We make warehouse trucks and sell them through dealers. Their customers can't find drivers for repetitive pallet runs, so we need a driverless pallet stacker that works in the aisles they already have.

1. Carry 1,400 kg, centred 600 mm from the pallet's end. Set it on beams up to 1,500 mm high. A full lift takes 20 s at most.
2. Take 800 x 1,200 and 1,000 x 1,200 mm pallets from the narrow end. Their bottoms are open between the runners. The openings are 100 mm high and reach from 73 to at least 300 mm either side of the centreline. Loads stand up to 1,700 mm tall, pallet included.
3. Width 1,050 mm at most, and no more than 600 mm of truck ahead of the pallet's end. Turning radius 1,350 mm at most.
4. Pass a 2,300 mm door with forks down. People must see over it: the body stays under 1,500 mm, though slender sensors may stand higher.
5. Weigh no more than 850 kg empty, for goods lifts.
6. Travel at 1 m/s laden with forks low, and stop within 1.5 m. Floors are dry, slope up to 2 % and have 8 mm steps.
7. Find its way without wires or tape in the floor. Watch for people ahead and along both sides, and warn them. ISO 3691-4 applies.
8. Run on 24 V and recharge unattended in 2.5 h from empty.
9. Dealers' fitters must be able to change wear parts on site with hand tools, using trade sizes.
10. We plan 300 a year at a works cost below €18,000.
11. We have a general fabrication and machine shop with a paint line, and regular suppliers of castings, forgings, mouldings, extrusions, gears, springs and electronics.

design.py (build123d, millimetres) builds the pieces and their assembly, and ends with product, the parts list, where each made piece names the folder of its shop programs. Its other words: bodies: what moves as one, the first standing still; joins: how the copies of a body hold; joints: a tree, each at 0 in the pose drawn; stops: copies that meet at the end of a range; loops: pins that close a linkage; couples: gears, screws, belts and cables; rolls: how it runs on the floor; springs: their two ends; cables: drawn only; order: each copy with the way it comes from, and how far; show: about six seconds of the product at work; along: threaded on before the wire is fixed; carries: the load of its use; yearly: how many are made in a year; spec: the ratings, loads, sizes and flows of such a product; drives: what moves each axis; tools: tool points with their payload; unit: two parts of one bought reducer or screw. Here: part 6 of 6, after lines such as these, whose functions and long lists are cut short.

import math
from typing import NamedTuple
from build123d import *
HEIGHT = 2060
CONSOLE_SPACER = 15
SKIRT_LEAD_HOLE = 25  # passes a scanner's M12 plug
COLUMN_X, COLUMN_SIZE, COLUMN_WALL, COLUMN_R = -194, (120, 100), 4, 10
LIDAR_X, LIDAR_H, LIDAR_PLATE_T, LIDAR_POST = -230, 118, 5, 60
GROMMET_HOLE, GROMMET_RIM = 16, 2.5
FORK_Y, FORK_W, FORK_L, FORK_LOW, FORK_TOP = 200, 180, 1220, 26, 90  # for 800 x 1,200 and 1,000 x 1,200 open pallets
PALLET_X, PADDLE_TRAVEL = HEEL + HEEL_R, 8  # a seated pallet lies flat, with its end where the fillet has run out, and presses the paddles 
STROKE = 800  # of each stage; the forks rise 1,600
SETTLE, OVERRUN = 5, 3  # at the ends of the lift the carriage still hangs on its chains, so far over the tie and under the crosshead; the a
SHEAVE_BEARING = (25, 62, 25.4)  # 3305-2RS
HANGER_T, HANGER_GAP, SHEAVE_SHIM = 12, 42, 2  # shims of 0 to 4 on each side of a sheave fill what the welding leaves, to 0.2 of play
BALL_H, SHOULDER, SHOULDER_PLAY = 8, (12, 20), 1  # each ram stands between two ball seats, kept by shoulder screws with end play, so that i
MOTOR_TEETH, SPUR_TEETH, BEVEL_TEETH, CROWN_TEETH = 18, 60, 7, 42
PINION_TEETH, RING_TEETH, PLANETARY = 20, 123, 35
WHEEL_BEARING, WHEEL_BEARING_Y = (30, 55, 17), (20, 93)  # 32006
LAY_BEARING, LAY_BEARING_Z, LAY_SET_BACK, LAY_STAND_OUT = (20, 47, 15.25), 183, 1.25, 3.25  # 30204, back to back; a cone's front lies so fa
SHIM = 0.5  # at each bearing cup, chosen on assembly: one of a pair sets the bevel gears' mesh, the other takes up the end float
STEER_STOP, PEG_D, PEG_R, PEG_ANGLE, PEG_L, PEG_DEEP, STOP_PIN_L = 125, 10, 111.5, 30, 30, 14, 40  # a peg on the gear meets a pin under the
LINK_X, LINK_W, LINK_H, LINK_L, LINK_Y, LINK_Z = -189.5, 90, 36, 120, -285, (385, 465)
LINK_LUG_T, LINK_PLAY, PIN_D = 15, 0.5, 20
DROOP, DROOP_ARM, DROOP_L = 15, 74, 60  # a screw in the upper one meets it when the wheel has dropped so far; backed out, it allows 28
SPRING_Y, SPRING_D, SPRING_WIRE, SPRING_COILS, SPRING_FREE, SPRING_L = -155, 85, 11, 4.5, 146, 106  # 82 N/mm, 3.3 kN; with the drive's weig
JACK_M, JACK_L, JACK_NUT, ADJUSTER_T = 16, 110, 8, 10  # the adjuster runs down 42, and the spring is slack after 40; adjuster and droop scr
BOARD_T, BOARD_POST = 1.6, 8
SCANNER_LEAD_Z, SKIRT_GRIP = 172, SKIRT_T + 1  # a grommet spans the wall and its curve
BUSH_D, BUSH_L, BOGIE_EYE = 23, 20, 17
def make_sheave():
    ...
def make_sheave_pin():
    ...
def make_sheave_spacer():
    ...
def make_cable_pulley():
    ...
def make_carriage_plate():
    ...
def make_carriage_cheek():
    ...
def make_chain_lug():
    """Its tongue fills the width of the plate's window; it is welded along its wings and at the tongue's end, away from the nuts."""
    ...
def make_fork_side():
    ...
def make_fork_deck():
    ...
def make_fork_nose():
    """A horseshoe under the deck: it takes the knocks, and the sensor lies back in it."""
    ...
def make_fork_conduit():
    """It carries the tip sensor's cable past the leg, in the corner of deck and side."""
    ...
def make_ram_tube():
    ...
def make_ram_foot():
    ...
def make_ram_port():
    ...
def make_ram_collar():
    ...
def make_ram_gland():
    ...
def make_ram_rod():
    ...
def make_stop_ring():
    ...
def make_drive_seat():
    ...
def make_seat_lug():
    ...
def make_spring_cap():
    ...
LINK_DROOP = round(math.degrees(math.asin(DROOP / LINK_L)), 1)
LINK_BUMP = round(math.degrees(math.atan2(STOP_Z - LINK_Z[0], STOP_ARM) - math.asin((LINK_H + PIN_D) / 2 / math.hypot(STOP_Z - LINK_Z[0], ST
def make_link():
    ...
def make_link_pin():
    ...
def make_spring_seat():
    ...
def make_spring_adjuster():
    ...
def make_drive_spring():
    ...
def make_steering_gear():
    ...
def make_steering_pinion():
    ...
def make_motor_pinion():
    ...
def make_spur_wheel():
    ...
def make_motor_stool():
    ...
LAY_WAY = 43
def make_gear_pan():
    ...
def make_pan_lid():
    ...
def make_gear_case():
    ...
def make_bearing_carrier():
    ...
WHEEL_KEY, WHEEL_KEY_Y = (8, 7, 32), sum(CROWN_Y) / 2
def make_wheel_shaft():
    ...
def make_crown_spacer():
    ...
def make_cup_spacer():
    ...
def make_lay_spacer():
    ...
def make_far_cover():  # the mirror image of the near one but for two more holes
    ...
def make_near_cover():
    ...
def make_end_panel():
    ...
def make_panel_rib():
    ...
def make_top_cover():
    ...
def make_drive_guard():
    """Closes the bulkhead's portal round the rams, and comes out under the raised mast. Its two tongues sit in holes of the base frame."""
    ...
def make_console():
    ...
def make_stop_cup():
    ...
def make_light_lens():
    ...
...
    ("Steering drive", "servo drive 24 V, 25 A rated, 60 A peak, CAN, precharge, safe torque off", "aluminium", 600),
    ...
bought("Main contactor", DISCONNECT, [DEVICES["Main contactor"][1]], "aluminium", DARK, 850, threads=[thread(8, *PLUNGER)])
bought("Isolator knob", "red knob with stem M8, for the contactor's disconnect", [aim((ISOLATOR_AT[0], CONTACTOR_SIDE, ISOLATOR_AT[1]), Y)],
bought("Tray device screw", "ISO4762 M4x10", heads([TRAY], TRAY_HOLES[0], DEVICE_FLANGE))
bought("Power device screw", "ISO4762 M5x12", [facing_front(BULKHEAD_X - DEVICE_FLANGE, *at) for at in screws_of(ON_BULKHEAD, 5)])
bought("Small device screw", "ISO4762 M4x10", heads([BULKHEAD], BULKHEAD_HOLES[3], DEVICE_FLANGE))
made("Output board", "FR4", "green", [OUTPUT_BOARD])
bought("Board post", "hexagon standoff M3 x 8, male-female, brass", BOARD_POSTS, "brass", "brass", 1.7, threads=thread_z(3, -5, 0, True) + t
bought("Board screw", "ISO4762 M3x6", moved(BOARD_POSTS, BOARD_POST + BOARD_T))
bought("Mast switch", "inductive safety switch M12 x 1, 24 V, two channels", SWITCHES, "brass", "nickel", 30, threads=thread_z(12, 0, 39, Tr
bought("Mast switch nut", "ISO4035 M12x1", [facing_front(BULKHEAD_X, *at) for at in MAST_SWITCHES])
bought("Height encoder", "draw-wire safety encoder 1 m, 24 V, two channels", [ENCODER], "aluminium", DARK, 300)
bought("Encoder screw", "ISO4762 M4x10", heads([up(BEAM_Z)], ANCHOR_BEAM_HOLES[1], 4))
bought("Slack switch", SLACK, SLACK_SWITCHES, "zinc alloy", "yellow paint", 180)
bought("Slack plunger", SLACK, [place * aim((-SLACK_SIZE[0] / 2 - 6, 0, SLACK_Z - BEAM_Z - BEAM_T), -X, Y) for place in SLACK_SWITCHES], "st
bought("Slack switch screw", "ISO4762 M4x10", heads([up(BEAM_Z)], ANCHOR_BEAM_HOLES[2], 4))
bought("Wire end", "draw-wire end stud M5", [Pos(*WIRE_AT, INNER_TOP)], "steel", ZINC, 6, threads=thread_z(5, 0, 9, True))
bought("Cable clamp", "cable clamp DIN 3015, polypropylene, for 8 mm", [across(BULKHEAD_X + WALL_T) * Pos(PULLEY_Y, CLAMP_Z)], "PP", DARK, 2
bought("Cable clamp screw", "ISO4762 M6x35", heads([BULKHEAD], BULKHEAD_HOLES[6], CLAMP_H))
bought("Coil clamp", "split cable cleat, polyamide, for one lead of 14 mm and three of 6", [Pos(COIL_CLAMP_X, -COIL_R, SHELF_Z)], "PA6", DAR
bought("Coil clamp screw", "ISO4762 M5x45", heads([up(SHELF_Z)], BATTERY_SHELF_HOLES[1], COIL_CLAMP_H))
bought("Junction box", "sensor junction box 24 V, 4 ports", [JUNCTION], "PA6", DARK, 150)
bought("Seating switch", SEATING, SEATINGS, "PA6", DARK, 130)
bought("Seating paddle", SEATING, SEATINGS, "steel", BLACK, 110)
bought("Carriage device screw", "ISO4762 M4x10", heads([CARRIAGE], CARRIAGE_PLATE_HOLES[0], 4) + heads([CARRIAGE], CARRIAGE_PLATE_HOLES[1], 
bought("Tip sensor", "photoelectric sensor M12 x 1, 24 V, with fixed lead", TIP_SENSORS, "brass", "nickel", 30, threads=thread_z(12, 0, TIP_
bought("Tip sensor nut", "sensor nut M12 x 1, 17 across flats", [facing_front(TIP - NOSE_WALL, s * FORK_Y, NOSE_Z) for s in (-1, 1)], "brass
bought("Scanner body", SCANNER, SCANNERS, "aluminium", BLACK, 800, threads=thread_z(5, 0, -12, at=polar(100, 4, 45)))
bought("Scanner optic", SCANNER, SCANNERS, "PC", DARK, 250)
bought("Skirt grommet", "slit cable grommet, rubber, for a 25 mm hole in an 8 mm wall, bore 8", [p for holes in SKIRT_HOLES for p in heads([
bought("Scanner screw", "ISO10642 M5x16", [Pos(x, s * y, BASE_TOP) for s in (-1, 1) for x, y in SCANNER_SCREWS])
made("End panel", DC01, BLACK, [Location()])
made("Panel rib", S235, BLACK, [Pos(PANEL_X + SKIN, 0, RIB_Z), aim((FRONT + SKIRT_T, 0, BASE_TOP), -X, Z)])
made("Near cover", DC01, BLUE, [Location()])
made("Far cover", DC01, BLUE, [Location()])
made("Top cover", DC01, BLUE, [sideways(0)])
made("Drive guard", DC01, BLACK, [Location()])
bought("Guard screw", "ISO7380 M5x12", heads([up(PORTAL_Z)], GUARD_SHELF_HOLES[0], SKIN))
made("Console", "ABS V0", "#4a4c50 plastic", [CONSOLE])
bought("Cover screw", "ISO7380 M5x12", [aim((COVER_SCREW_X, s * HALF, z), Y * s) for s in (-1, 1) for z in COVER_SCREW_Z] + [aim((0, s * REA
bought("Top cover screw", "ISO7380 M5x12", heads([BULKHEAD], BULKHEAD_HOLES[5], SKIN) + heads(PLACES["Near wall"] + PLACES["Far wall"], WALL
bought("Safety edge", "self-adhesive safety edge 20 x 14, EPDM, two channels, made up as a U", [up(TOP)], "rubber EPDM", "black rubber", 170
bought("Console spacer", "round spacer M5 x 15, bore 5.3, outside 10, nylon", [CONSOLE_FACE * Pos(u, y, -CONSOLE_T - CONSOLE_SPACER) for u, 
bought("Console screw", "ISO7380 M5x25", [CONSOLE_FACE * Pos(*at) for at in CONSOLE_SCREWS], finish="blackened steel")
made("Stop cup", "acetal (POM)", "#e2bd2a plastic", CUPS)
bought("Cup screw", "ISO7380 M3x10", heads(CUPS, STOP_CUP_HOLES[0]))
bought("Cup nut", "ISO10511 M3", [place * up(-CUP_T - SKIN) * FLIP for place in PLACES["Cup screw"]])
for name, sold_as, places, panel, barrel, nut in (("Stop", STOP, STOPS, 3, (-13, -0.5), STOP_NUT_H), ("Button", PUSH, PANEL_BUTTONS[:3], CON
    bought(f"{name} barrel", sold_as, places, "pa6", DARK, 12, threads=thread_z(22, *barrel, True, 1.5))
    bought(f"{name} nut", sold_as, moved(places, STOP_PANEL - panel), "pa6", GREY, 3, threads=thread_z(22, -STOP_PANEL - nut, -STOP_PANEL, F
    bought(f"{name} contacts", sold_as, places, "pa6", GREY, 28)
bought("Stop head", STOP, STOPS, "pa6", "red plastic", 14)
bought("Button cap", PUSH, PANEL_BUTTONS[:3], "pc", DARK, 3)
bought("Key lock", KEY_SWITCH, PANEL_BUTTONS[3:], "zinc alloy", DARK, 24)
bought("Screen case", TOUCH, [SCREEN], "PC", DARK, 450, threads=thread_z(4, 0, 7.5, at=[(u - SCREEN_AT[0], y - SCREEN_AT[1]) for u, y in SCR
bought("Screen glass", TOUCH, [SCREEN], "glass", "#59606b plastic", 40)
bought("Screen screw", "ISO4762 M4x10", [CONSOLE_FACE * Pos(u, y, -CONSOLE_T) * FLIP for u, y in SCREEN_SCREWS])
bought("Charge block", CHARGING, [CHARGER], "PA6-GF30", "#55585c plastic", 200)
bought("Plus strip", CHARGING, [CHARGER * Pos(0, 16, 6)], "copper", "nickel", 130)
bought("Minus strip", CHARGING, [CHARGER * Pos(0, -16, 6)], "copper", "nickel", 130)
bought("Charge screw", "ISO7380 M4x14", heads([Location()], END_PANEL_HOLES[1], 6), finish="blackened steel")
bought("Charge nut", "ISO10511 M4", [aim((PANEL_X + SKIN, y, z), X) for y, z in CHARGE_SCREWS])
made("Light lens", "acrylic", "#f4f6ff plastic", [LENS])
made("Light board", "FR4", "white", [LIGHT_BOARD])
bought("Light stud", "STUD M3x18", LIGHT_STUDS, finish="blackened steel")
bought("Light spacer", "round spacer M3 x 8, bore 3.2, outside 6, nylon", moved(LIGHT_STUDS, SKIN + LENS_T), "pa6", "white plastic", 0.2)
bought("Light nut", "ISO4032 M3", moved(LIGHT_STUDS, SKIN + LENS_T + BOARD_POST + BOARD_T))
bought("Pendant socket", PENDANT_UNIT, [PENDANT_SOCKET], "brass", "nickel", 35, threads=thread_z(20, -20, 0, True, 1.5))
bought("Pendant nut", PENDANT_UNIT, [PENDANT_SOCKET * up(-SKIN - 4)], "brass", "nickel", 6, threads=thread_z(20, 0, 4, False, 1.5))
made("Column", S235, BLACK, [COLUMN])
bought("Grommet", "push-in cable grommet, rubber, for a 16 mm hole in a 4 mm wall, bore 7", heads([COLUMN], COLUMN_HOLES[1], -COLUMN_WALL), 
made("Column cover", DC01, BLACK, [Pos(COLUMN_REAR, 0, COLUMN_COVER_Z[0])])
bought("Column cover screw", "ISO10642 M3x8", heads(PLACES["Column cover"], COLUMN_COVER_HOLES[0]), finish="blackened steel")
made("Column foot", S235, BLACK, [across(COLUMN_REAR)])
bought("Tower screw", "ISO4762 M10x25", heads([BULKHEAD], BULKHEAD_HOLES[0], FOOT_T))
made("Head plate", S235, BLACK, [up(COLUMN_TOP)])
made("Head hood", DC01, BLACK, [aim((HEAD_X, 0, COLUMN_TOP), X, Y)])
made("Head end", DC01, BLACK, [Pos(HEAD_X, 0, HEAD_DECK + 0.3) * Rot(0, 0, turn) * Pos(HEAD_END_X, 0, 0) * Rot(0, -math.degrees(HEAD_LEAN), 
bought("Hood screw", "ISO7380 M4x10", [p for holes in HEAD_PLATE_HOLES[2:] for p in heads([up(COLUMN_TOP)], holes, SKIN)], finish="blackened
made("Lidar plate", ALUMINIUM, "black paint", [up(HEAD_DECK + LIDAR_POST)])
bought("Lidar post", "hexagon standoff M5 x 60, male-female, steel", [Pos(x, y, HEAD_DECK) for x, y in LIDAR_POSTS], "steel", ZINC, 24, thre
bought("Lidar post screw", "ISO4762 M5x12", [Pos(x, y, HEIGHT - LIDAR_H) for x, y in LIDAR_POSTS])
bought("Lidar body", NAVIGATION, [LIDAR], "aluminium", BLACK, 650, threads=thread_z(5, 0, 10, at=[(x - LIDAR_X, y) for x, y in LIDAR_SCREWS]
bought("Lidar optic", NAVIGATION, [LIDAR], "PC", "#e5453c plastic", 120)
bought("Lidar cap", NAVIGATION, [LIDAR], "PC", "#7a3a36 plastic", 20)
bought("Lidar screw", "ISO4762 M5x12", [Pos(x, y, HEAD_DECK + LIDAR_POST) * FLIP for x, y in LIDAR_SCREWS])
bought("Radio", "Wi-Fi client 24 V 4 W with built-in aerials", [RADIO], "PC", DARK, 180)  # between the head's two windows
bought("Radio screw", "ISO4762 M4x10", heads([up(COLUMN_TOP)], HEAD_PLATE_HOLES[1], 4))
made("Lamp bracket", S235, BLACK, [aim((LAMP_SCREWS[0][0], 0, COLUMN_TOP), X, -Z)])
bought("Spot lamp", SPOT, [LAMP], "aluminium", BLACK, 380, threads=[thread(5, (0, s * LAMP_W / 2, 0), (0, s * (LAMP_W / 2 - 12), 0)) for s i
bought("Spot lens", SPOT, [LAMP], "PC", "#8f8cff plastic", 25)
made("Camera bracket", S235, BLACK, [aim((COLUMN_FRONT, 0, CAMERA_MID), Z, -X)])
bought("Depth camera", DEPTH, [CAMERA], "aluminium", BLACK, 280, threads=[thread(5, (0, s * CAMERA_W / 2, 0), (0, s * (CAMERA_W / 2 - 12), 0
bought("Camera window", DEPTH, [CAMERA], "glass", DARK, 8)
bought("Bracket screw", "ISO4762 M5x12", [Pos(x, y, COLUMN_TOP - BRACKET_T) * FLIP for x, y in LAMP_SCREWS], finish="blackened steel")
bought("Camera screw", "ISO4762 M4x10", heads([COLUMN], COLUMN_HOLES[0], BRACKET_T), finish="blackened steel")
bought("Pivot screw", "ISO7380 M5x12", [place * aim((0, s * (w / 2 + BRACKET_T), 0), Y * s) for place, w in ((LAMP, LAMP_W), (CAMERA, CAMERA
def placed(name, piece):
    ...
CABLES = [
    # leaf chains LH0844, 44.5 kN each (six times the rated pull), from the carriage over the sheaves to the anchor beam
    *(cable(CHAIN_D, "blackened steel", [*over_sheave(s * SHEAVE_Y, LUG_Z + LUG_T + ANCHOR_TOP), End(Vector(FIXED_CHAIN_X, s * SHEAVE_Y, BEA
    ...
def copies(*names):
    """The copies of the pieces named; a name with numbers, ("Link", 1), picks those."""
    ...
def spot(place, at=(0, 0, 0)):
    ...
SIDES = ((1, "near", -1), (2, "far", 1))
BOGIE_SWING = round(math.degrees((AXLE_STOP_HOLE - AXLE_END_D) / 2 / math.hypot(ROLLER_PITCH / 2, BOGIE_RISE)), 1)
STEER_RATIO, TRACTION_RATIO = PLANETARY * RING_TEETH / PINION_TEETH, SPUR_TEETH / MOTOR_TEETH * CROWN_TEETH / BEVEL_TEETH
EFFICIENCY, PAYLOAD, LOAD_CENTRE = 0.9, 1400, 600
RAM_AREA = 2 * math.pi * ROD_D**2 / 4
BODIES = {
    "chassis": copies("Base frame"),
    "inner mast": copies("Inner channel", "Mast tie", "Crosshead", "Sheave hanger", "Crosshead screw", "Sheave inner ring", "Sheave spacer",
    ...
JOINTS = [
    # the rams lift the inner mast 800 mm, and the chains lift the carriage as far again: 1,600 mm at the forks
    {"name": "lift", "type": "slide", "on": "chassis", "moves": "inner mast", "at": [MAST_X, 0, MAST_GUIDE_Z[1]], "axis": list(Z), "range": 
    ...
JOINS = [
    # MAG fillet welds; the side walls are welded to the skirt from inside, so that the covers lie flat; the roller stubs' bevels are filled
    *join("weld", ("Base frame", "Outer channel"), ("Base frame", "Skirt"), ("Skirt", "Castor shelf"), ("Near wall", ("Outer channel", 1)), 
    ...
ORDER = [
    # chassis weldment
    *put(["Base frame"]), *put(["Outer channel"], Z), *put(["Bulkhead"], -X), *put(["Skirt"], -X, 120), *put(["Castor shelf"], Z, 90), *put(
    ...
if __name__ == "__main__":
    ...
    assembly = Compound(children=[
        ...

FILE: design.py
        *placed("Crosshead screw", make_sunk_screw(8, 40)),  # Crosshead screw
        *placed("Sheave", make_sheave()),  # Sheave
        *placed("Sheave inner ring", make_inner_ring(SHEAVE_BEARING)),  # Sheave inner ring
        *placed("Sheave outer ring", make_outer_ring(SHEAVE_BEARING)),  # Sheave outer ring
        *placed("Sheave circlip", make_sheave_circlip()),  # Sheave circlip
        *placed("Sheave spacer", make_sheave_spacer()),  # Sheave spacer
        *placed("Sheave shim", ring(SHEAVE_BEARING[0] + 0.1, 35, 0, SHEAVE_SHIM)),  # Sheave shim
        *placed("Sheave pin", make_sheave_pin()),  # Sheave pin
        *placed("Sheave pin screw", make_cap_screw(5, 12)),  # Sheave pin screw
        *placed("Cable pulley", make_cable_pulley()),  # Cable pulley
        *placed("Carriage plate", make_carriage_plate()),  # Carriage plate
        *placed("Carriage cheek", make_carriage_cheek()),  # Carriage cheek
        *placed("Chain lug", make_chain_lug()),  # Chain lug
        *placed("Fork side", make_fork_side()),  # Fork side
        *placed("Fork deck", make_fork_deck()),  # Fork deck
        *placed("Fork nose", make_fork_nose()),  # Fork nose
        *placed("Fork conduit", make_fork_conduit()),  # Fork conduit
        *placed("Chain anchor", make_chain_anchor()),  # Chain anchor
        *placed("Anchor nut", make_nut(12, 18, 10.8)),  # Anchor nut
        *placed("Anchor lock nut", make_nut(12, 18, 6)),  # Anchor lock nut
        *placed("Ram tube", make_ram_tube()),  # Ram tube
        *placed("Ram foot", make_ram_foot()),  # Ram foot
        *placed("Ram port", make_ram_port()),  # Ram port
        *placed("Ram collar", make_ram_collar()),  # Ram collar
        *placed("Ram gland", make_ram_gland()),  # Ram gland
        *placed("Ram rod", make_ram_rod()),  # Ram rod
        *placed("Stop ring", make_stop_ring()),  # Stop ring
        *placed("Stop ring screw", make_cap_screw(12, 40)),  # Stop ring screw
        *placed("Rod screw", make_shoulder_screw(*SHOULDER)),  # Rod screw
        *placed("Ram foot screw", make_shoulder_screw(*SHOULDER)),  # Ram foot screw
        *placed("Ball seat", make_ball_seat()),  # Ball seat
        *placed("Ball washer", make_ball_washer()),  # Ball washer
        *placed("Wear ring", make_wear_ring()),  # Wear ring
        *placed("Rod seal", make_rod_seal()),  # Rod seal
        *placed("Rod wiper", make_rod_wiper()),  # Rod wiper
        *placed("Gland ring", make_o_ring(49, 2.5)),  # Gland ring
        *placed("Burst valve", make_burst_valve()),  # Burst valve
        *placed("Bleed valve", make_bleed_valve()),  # Bleed valve
        *placed("Pump block", make_pump_block()),  # Pump block
        *placed("Pump motor", make_pump_motor()),  # Pump motor
        *placed("Oil tank", make_oil_tank()),  # Oil tank
        *placed("Pump screw", make_sunk_screw(10, 30)),  # Pump screw
        *placed("Drive seat", make_drive_seat()),  # Drive seat
        *placed("Seat lug", make_seat_lug()),  # Seat lug
        *placed("Spring cap", make_spring_cap()),  # Spring cap
        *placed("Link", make_link()),  # Link
        *placed("Link bush", ring(PIN_D, BUSH_D, 0, BUSH_L)),  # Link bush
        *placed("Link pin", make_link_pin()),  # Link pin
        *placed("Link pin screw", make_cap_screw(5, 12)),  # Link pin screw
        *placed("Droop screw", make_set_screw(JACK_M, DROOP_L)),  # Droop screw
        *placed("Droop nut", make_nut(JACK_M, 24, JACK_NUT)),  # Droop nut
        *placed("Spring seat", make_spring_seat()),  # Spring seat
        *placed("Spring adjuster", make_spring_adjuster()),  # Spring adjuster
        *placed("Jack stud", spun(*shank(JACK_M, JACK_L), (JACK_M / 2, 0), (0, 0))),  # Jack stud
        *placed("Jack nut", make_nut(JACK_M, 24, JACK_NUT)),  # Jack nut
        *placed("Drive spring", make_drive_spring()),  # Drive spring
        *placed("Spring seat screw", make_sunk_screw(8, 30)),  # Spring seat screw
        *placed("Slewing outer", make_slewing_outer()),  # Slewing outer
        *placed("Slewing inner", make_slewing_inner()),  # Slewing inner
        *placed("Slewing screw", make_cap_screw(8, 30)),  # Slewing screw
        *placed("Steering gear", make_steering_gear()),  # Steering gear
        *placed("Steering gear screw", make_cap_screw(8, 30)),  # Steering gear screw
        *placed("Steering peg", make_spring_pin(PEG_D, PEG_L)),  # Steering peg
        *placed("Steering stop", make_spring_pin(PEG_D, STOP_PIN_L)),  # Steering stop
        *placed("Steering gearbox", make_steering_gearbox()),  # Steering gearbox
        *placed("Steering output", make_steering_output()),  # Steering output
        *placed("Steering stator", make_steering_stator()),  # Steering stator
        *placed("Steering rotor", make_steering_rotor()),  # Steering rotor
        *placed("Steering encoder", make_steering_encoder()),  # Steering encoder
        *placed("Steering motor screw", make_cap_screw(6, 25)),  # Steering motor screw
        *placed("Steering pinion", make_steering_pinion()),  # Steering pinion
        *placed("Steering key", make_key(*STEER_KEY)),  # Steering key
        *placed("Steering circlip", make_circlip(20)),  # Steering circlip
        *placed("Zero switch", make_barrel_sensor(8, 60)),  # Zero switch
        *placed("Zero switch nut", make_nut(8, 13, 4)),  # Zero switch nut
        *placed("Motor stool", make_motor_stool()),  # Motor stool
        *placed("Stool screw", make_cap_screw(8, 30)),  # Stool screw
        *placed("Traction stator", make_traction_stator()),  # Traction stator
        *placed("Traction rotor", make_traction_rotor()),  # Traction rotor
        *placed("Brake coil", make_brake_coil()),  # Brake coil
        *placed("Brake disc", make_brake_disc()),  # Brake disc
        *placed("Traction encoder", make_traction_encoder()),  # Traction encoder
        *placed("Traction motor screw", make_cap_screw(6, 25)),  # Traction motor screw
        *placed("Motor pinion", make_motor_pinion()),  # Motor pinion
        *placed("Motor key", make_key(*MOTOR_KEY)),  # Motor key
        *placed("Motor circlip", make_circlip(16)),  # Motor circlip
        *placed("Gear pan", make_gear_pan()),  # Gear pan
        *placed("Pan lid", make_pan_lid()),  # Pan lid
        *placed("Lid screw", make_sunk_screw(5, 16)),  # Lid screw
        *placed("Pan screw", make_cap_screw(8, 65)),  # Pan screw
        *placed("Pan dowel", make_dowel(8, 30)),  # Pan dowel
        *placed("Neck screw", make_sunk_screw(10, 30)),  # Neck screw
        *placed("Neck dowel", make_dowel(6, 20)),  # Neck dowel
        *placed("Gear case", make_gear_case()),  # Gear case
        *placed("Oil plug", make_oil_plug()),  # Oil plug
        *placed("Breather", make_breather()),  # Breather
        *placed("Vent plug", make_set_screw(5, 5)),  # Vent plug
        *placed("Spur wheel", make_spur_wheel()),  # Spur wheel
        *placed("Bevel pinion", make_bevel_pinion()),  # Bevel pinion
        *placed("Lay key", make_key(*LAY_KEY)),  # Lay key
        *placed("Lay nut", make_shaft_nut(20, 32, 6)),  # Lay nut
        *placed("Lay cup", make_taper_cup(TAPER_30204)),  # Lay cup
        *placed("Lay cone", make_taper_cone(TAPER_30204)),  # Lay cone
        *placed("Lay shim", ring(LAY_WAY, LAY_BEARING[1], 0, SHIM)),  # Lay shim
        *placed("Lay spacer", make_lay_spacer()),  # Lay spacer
        *placed("Cup spacer", make_cup_spacer()),  # Cup spacer
        *placed("Bearing carrier", make_bearing_carrier()),  # Bearing carrier
        *placed("Carrier ring", make_o_ring(130, 2.5)),  # Carrier ring
        *placed("Carrier screw", make_cap_screw(6, 16)),  # Carrier screw
        *placed("Hub seal", make_hub_seal()),  # Hub seal
        *placed("Wheel cup", make_taper_cup(TAPER_32006)),  # Wheel cup
        *placed("Wheel cone", make_taper_cone(TAPER_32006)),  # Wheel cone
        *placed("Wheel shim", ring(47, WHEEL_BEARING[1], 0, SHIM)),  # Wheel shim
        *placed("Wheel shaft", make_wheel_shaft()),  # Wheel shaft
        *placed("Crown wheel", make_crown_wheel()),  # Crown wheel
        *placed("Crown key", make_key(*WHEEL_KEY)),  # Crown key
        *placed("Crown spacer", make_crown_spacer()),  # Crown spacer
        *placed("Wheel nut", make_shaft_nut(25, 38, 7)),  # Wheel nut
        *placed("Wheel hub", make_wheel_hub()),  # Wheel hub
        *placed("Drive tyre", make_drive_tyre()),  # Drive tyre
        *placed("Wheel screw", make_cap_screw(10, 25)),  # Wheel screw
        *placed("Battery", make_battery()),  # Battery
        *placed("Battery screw", make_cap_screw(8, 12)),  # Battery screw
        *placed("Electrics tray", make_electrics_tray()),  # Electrics tray
        *placed("Tray screw", make_sunk_screw(5, 16)),  # Tray screw
        *placed("Traction drive", make_device(DEVICES["Traction drive"][0])),  # Traction drive
        *placed("Steering drive", make_device(DEVICES["Steering drive"][0])),  # Steering drive
        *placed("Safety controller", make_device(DEVICES["Safety controller"][0])),  # Safety controller
        *placed("Vehicle controller", make_device(DEVICES["Vehicle controller"][0])),  # Vehicle controller
        *placed("Main contactor", make_main_contactor()),  # Main contactor
        *placed("Isolator knob", make_isolator_knob()),  # Isolator knob
        *placed("Fuse block", make_device(DEVICES["Fuse block"][0])),  # Fuse block
        *placed("Converter", make_device(DEVICES["Converter"][0])),  # Converter
        *placed("Network switch", make_device(DEVICES["Network switch"][0])),  # Network switch
        *placed("Speaker", make_device(DEVICES["Speaker"][0])),  # Speaker
        *placed("Tilt sensor", make_device(DEVICES["Tilt sensor"][0])),  # Tilt sensor
        *placed("Tray device screw", make_cap_screw(4, 10)),  # Tray device screw
        *placed("Power device screw", make_cap_screw(5, 12)),  # Power device screw
        *placed("Small device screw", make_cap_screw(4, 10)),  # Small device screw
        *placed("Output board", make_output_board()),  # Output board
        *placed("Board post", make_standoff(3, 5.5, BOARD_POST, 5)),  # Board post
        *placed("Board screw", make_cap_screw(3, 6)),  # Board screw
        *placed("Mast switch", make_barrel_sensor(12, 45)),  # Mast switch
        *placed("Mast switch nut", make_nut(12, 18, 6)),  # Mast switch nut
        *placed("Height encoder", make_height_encoder()),  # Height encoder
        *placed("Encoder screw", make_cap_screw(4, 10)),  # Encoder screw
        *placed("Slack switch", make_slack_switch()),  # Slack switch
        *placed("Slack plunger", make_slack_plunger()),  # Slack plunger
        *placed("Slack switch screw", make_cap_screw(4, 10)),  # Slack switch screw
        *placed("Wire end", make_wire_end()),  # Wire end
        *placed("Cable clamp", make_cable_clamp()),  # Cable clamp
        *placed("Cable clamp screw", make_cap_screw(6, 35)),  # Cable clamp screw
        *placed("Coil clamp", make_coil_clamp()),  # Coil clamp
        *placed("Coil clamp screw", make_cap_screw(5, 45)),  # Coil clamp screw
        *placed("Junction box", make_junction_box()),  # Junction box
        *placed("Seating switch", make_seating_switch()),  # Seating switch
        *placed("Seating paddle", make_seating_paddle()),  # Seating paddle
        *placed("Carriage device screw", make_cap_screw(4, 10)),  # Carriage device screw
        *placed("Tip sensor", make_barrel_sensor(12, TIP_SENSOR_L)),  # Tip sensor
        *placed("Tip sensor nut", make_nut(12, 17, 4)),  # Tip sensor nut
        *placed("Scanner body", make_scanner_body()),  # Scanner body
        *placed("Scanner optic", make_scanner_optic()),  # Scanner optic
        *placed("Skirt grommet", make_grommet(SKIRT_LEAD_HOLE, SKIRT_GRIP, 8)),  # Skirt grommet
        *placed("Scanner screw", make_sunk_screw(5, 16)),  # Scanner screw
        *placed("End panel", make_end_panel()),  # End panel
        *placed("Panel rib", make_panel_rib()),  # Panel rib
        *placed("Near cover", make_near_cover()),  # Near cover
        *placed("Far cover", make_far_cover()),  # Far cover
        *placed("Top cover", make_top_cover()),  # Top cover
        *placed("Drive guard", make_drive_guard()),  # Drive guard
        *placed("Guard screw", make_button_screw(5, 12)),  # Guard screw
        *placed("Console", make_console()),  # Console
        *placed("Cover screw", make_button_screw(5, 12)),  # Cover screw
        *placed("Top cover screw", make_button_screw(5, 12)),  # Top cover screw
        *placed("Safety edge", make_safety_edge()),  # Safety edge
        *placed("Console spacer", ring(5.3, 10, 0, CONSOLE_SPACER)),  # Console spacer
        *placed("Console screw", make_button_screw(5, 25)),  # Console screw
        *placed("Stop cup", make_stop_cup()),  # Stop cup
        *placed("Cup screw", make_button_screw(3, 10)),  # Cup screw
        *placed("Cup nut", make_nut(3, 5.5, 4)),  # Cup nut
        *placed("Stop barrel", make_stop_barrel()),  # Stop barrel
        *placed("Stop nut", make_stop_nut()),  # Stop nut
        *placed("Stop contacts", make_stop_contacts()),  # Stop contacts
        *placed("Button barrel", make_button_barrel()),  # Button barrel
        *placed("Button nut", make_button_nut()),  # Button nut
        *placed("Button contacts", make_button_contacts()),  # Button contacts
        *placed("Key barrel", make_key_barrel()),  # Key barrel
        *placed("Key nut", make_key_nut()),  # Key nut
        *placed("Key contacts", make_key_contacts()),  # Key contacts
        *placed("Stop head", make_stop_head()),  # Stop head
        *placed("Button cap", make_button_cap()),  # Button cap
        *placed("Key lock", make_key_lock()),  # Key lock
        *placed("Screen case", make_screen_case()),  # Screen case
        *placed("Screen glass", make_screen_glass()),  # Screen glass
        *placed("Screen screw", make_cap_screw(4, 10)),  # Screen screw
        *placed("Charge block", make_charge_block()),  # Charge block
        *placed("Plus strip", make_charge_strip()),  # Plus strip
        *placed("Minus strip", make_charge_strip()),  # Minus strip
        *placed("Charge screw", make_button_screw(4, 14)),  # Charge screw
        *placed("Charge nut", make_nut(4, 7, 5)),  # Charge nut
        *placed("Light lens", make_light_lens()),  # Light lens
        *placed("Light board", make_light_board()),  # Light board
        *placed("Light stud", spun((0, 0), (1.5, 0), (1.5, 18), (0, 18))),  # Light stud
        *placed("Light spacer", ring(3.2, 6, 0, BOARD_POST)),  # Light spacer
        *placed("Light nut", make_nut(3, 5.5, 2.4)),  # Light nut
        *placed("Pendant socket", make_pendant_socket()),  # Pendant socket
        *placed("Pendant nut", make_nut(20, 24, 4)),  # Pendant nut
        *placed("Column", make_column()),  # Column
        *placed("Grommet", make_grommet(GROMMET_HOLE, COLUMN_WALL, 7)),  # Grommet
        *placed("Column cover", make_column_cover()),  # Column cover
        *placed("Column cover screw", make_sunk_screw(3, 8)),  # Column cover screw
        *placed("Column foot", make_column_foot()),  # Column foot
        *placed("Tower screw", make_cap_screw(10, 25)),  # Tower screw
        *placed("Head plate", make_head_plate()),  # Head plate
        *placed("Head hood", make_head_hood()),  # Head hood
        *placed("Head end", make_head_end()),  # Head end
        *placed("Hood screw", make_button_screw(4, 10)),  # Hood screw
        *placed("Lidar plate", make_lidar_plate()),  # Lidar plate
        *placed("Lidar post", make_standoff(5, 8, LIDAR_POST, 8)),  # Lidar post
        *placed("Lidar post screw", make_cap_screw(5, 12)),  # Lidar post screw
        *placed("Lidar body", make_lidar_body()),  # Lidar body
        *placed("Lidar optic", make_lidar_optic()),  # Lidar optic
        *placed("Lidar cap", make_lidar_cap()),  # Lidar cap
        *placed("Lidar screw", make_cap_screw(5, 12)),  # Lidar screw
        *placed("Radio", make_radio()),  # Radio
        *placed("Radio screw", make_cap_screw(4, 10)),  # Radio screw
        *placed("Lamp bracket", make_lamp_bracket()),  # Lamp bracket
        *placed("Spot lamp", make_spot_lamp()),  # Spot lamp
        *placed("Spot lens", make_spot_lens()),  # Spot lens
        *placed("Camera bracket", make_camera_bracket()),  # Camera bracket
        *placed("Depth camera", make_depth_camera()),  # Depth camera
        *placed("Camera window", make_camera_window()),  # Camera window
        *placed("Bracket screw", make_cap_screw(5, 12)),  # Bracket screw
        *placed("Camera screw", make_cap_screw(4, 10)),  # Camera screw
        *placed("Pivot screw", make_button_screw(5, 12)),  # Pivot screw
    ])

product = {
    "name": "Slim driverless pallet stacker",
    "yearly": 300,

    "pieces": PIECES,
    "bodies": BODIES,
    "joins": JOINS,
    "joints": JOINTS,
    "loops": [{"between": ["upper link", "seat"], "at": spot(LINKS[1], (LINK_L, 0, LINK_W / 2)), "axis": list(X)}],
    "stops": [
        {"joint": "lift", "at": 0, "between": ["Mast tie-1", "Base frame-1"]},
        {"joint": "lift", "at": STROKE, "between": ["Stop ring-1", "Ram gland-1"]},
        {"joint": "forks", "at": -SETTLE, "between": ["Carriage cheek-1", "Mast tie-1"]},
        {"joint": "forks", "at": STROKE + OVERRUN, "between": ["Carriage cheek-1", "Crosshead-1"]},
        {"joint": "suspension", "at": -LINK_DROOP, "between": ["Droop screw-1", "Link pin-3"]},
        {"joint": "suspension", "at": LINK_BUMP, "between": ["Link-1", "Link pin-3"]},
        *({"joint": f"{side} bogie", "at": s * BOGIE_SWING, "between": [f"Roller axle-{2 * k}", "Base frame-1"]} for k, side, _ in SIDES for s in (-1, 1)),
    ],
    "couples": [
        {"follows": "forks", "drive": "lift", "ratio": 1, "cable": True},
        {"follows": "steering pinion", "drive": "steering", "ratio": -RING_TEETH / PINION_TEETH, "between": ["Steering pinion-1", "Steering gear-1"]},
        {"follows": "steering rotor", "drive": "steering pinion", "ratio": PLANETARY, "between": ["Steering rotor-1", "Steering output-1"], "unit": True},
        {"follows": "lay shaft", "drive": "traction", "ratio": -CROWN_TEETH / BEVEL_TEETH, "between": ["Bevel pinion-1", "Crown wheel-1"], "unit": True},
        {"follows": "traction rotor", "drive": "lay shaft", "ratio": -SPUR_TEETH / MOTOR_TEETH, "between": ["Motor pinion-1", "Spur wheel-1"]},
    ],
    "springs": [{"copy": "Drive spring-1", "from": ["seat", spot(PLACES["Drive spring"][0])], "to": ["chassis", spot(PLACES["Drive spring"][0], (0, 0, SPRING_L))]}],
    "rolls": {"along": list(X), "driven_by": "traction",
              "wheels": [["traction", "Drive tyre-1"], *([f"load roller {k}", f"Load roller-{k}"] for k in range(1, 5)), *([f"{side} castor wheel", f"Castor wheel-{k}"] for k, side, _ in SIDES)]},
    "drives": [
        # motors of 6 N m (15 peak) and 1.27 N m (3.2 peak); 2.2 kW pump 7.5 l/min at 14 MPa, the rated load needs 13 with friction, and the relief valve opens at 16
        {"joint": "traction", "by": ["Traction stator-1", "Traction rotor-1"], "rated": round(6 * TRACTION_RATIO * EFFICIENCY), "peak": round(15 * TRACTION_RATIO * EFFICIENCY), "speed": 2400 * 6 / TRACTION_RATIO, "brake": True},
        {"joint": "steering", "by": ["Steering stator-1", "Steering rotor-1"], "rated": round(1.27 * STEER_RATIO * EFFICIENCY), "peak": round(3.2 * STEER_RATIO * EFFICIENCY), "speed": round(3000 * 6 / STEER_RATIO)},
        {"joint": "lift", "by": ["Ram tube-1", "Ram rod-1"], "rated": round(14 * RAM_AREA, -2), "peak": round(16 * RAM_AREA, -2), "speed": 50, "brake": True},
    ],
    # With the drive's spring and the legs' flex it stands a side slope of 21 degrees empty, 14 laden and 11 with empty forks up. With the rated load at full lift it stands only 3.5 sideways
    # (2.5 with the load 50 off centre) and 10 toward the tips, and the castors lift at 0.9 m/s2: it moves there on the ramp of 0.25 m/s2, to which a 2 % slope adds 0.2
    "tools": [{"on": "Fork deck-1", "at": [PALLET_X + LOAD_CENTRE, 0, FORK_TOP], "payload_kg": PAYLOAD}],
    "carries": [{"on": copies("Fork deck"), "newtons": round(PAYLOAD * 9.81)}],
    # Rails. Battery, 24 V 210 Ah, 300 A (450 A for 30 s): by 50 mm2 leads through the main contactor (250 A), whose knob on the far side breaks it by hand, to the 250 A main fuse in the fuse block.
    # The three power rails draw 235 A together, and 390 A for the seconds of a start; the drives charge their capacitors through their own resistors.
    # The battery is charged with 100 A from the strips on the end panel, through its own charge switch, which keeps them dead until the truck is docked.
    #   Traction rail, fuse 150 A, 25 mm2: traction drive (80 A, 200 A peak), which feeds the motor (75 A, 190 A peak, 3 x 10 mm2 silicone) and reads its encoder.
    #   Pump rail, fuse 160 A, 25 mm2: the pump's contactor and motor (130 A while it lifts).
    #   Steering rail, fuse 30 A, 2.5 mm2: steering drive (25 A, 60 A peak), which feeds the motor (21 A, 53 A peak) and reads its encoder and the zero switch.
    #   Control rail, 24 V 10 A from the converter on the battery's fused control output: safety controller, vehicle controller, through the Ethernet switch the lidar, depth camera and radio,
    #     and one half of the output board (fuse 2 A), which works the spot lamp, speaker and light strip as the vehicle controller tells it, also during a stop.
    #   Switched rail, fuse 3 A on the output board, from there through two contacts in series in the safety controller and back: the board's other half, which works the pump's contactor and the lowering valve.
    #   Safe brake output, 24 V 2 A from the safety controller, which breaks both leads: the traction brake (12 N m, 1.3 A), which has no other supply.
    # Key switch: one contact closes the battery's enable line, without which all its outputs are dead; the other tells the vehicle controller to shut down.
    # Safety controller: reads on two channels the three stop buttons, both scanners, the reset button, the safety edge at the mast, the tilt sensor, the forks-low switch, both slack-chain switches
    #   and the safe outputs of the traction, steering and height encoders. It picks the scanners' fields by speed and steering angle, and allows only 0.3 m/s forks first or with the forks over 300 high.
    #   On a breach, or a touch of the edge, it drops the switched rail, the brake's coil, the drives' torque and the main contactor; the spring brake and the lowering valve then close.
    #   With the forks over 300 high the truck starts and stops at 0.25 m/s2, and on a breach the brake falls only at the end of that ramp (0.18 m), or as soon as the speed leaves it.
    #   A slack chain, or a forks-low switch that disagrees with the height encoder, drops the switched rail and bars travel; with the reset button held, the mast can be raised until the chain is taut.
    #   Where the floor leans more than the tilt sensor's limit, the vehicle controller lifts the forks no higher than 300, and the safety controller drops the switched rail if they still rise.
    # Vehicle controller: CAN to both drives, the battery and the safety controller, which passes on the height and the tilt; inputs for the start and pause buttons, key switch, hand controller and the upper mast switch,
    #   and, through the cable over the pulley and the junction box, for two seating switches and two tip sensors; Ethernet to the screen and the switch.
    # The leads to units on the covers and the console part at plugs behind them. Each of the output board's eight sockets has a housing of its own.
    # The 24 V circuit is insulated from the frame. No unit has a fan: about 130 W pass through the tray into the bulkhead. Signal cables have several cores and are drawn as one; their ties are left out
    "cables": CABLES,
    "order": ORDER,
    "show": [
        {"move": {"traction": 360}, "seconds": 1.2},
        {"move": {"lift": 60}, "light": True, "seconds": 0.6},
        {"move": {"traction": 0}, "seconds": 1.2},
        {"move": {"steering": 90}, "seconds": 0.8},
        {"move": {"steering": 0}, "seconds": 0.6},
        {"move": {"lift": STROKE}, "seconds": 2},
        {"move": {"lift": 0}, "seconds": 1.5},
    ],
    "spec": {"grams": 770000, "size": [1735, 925, HEIGHT], "volts": 24},
}
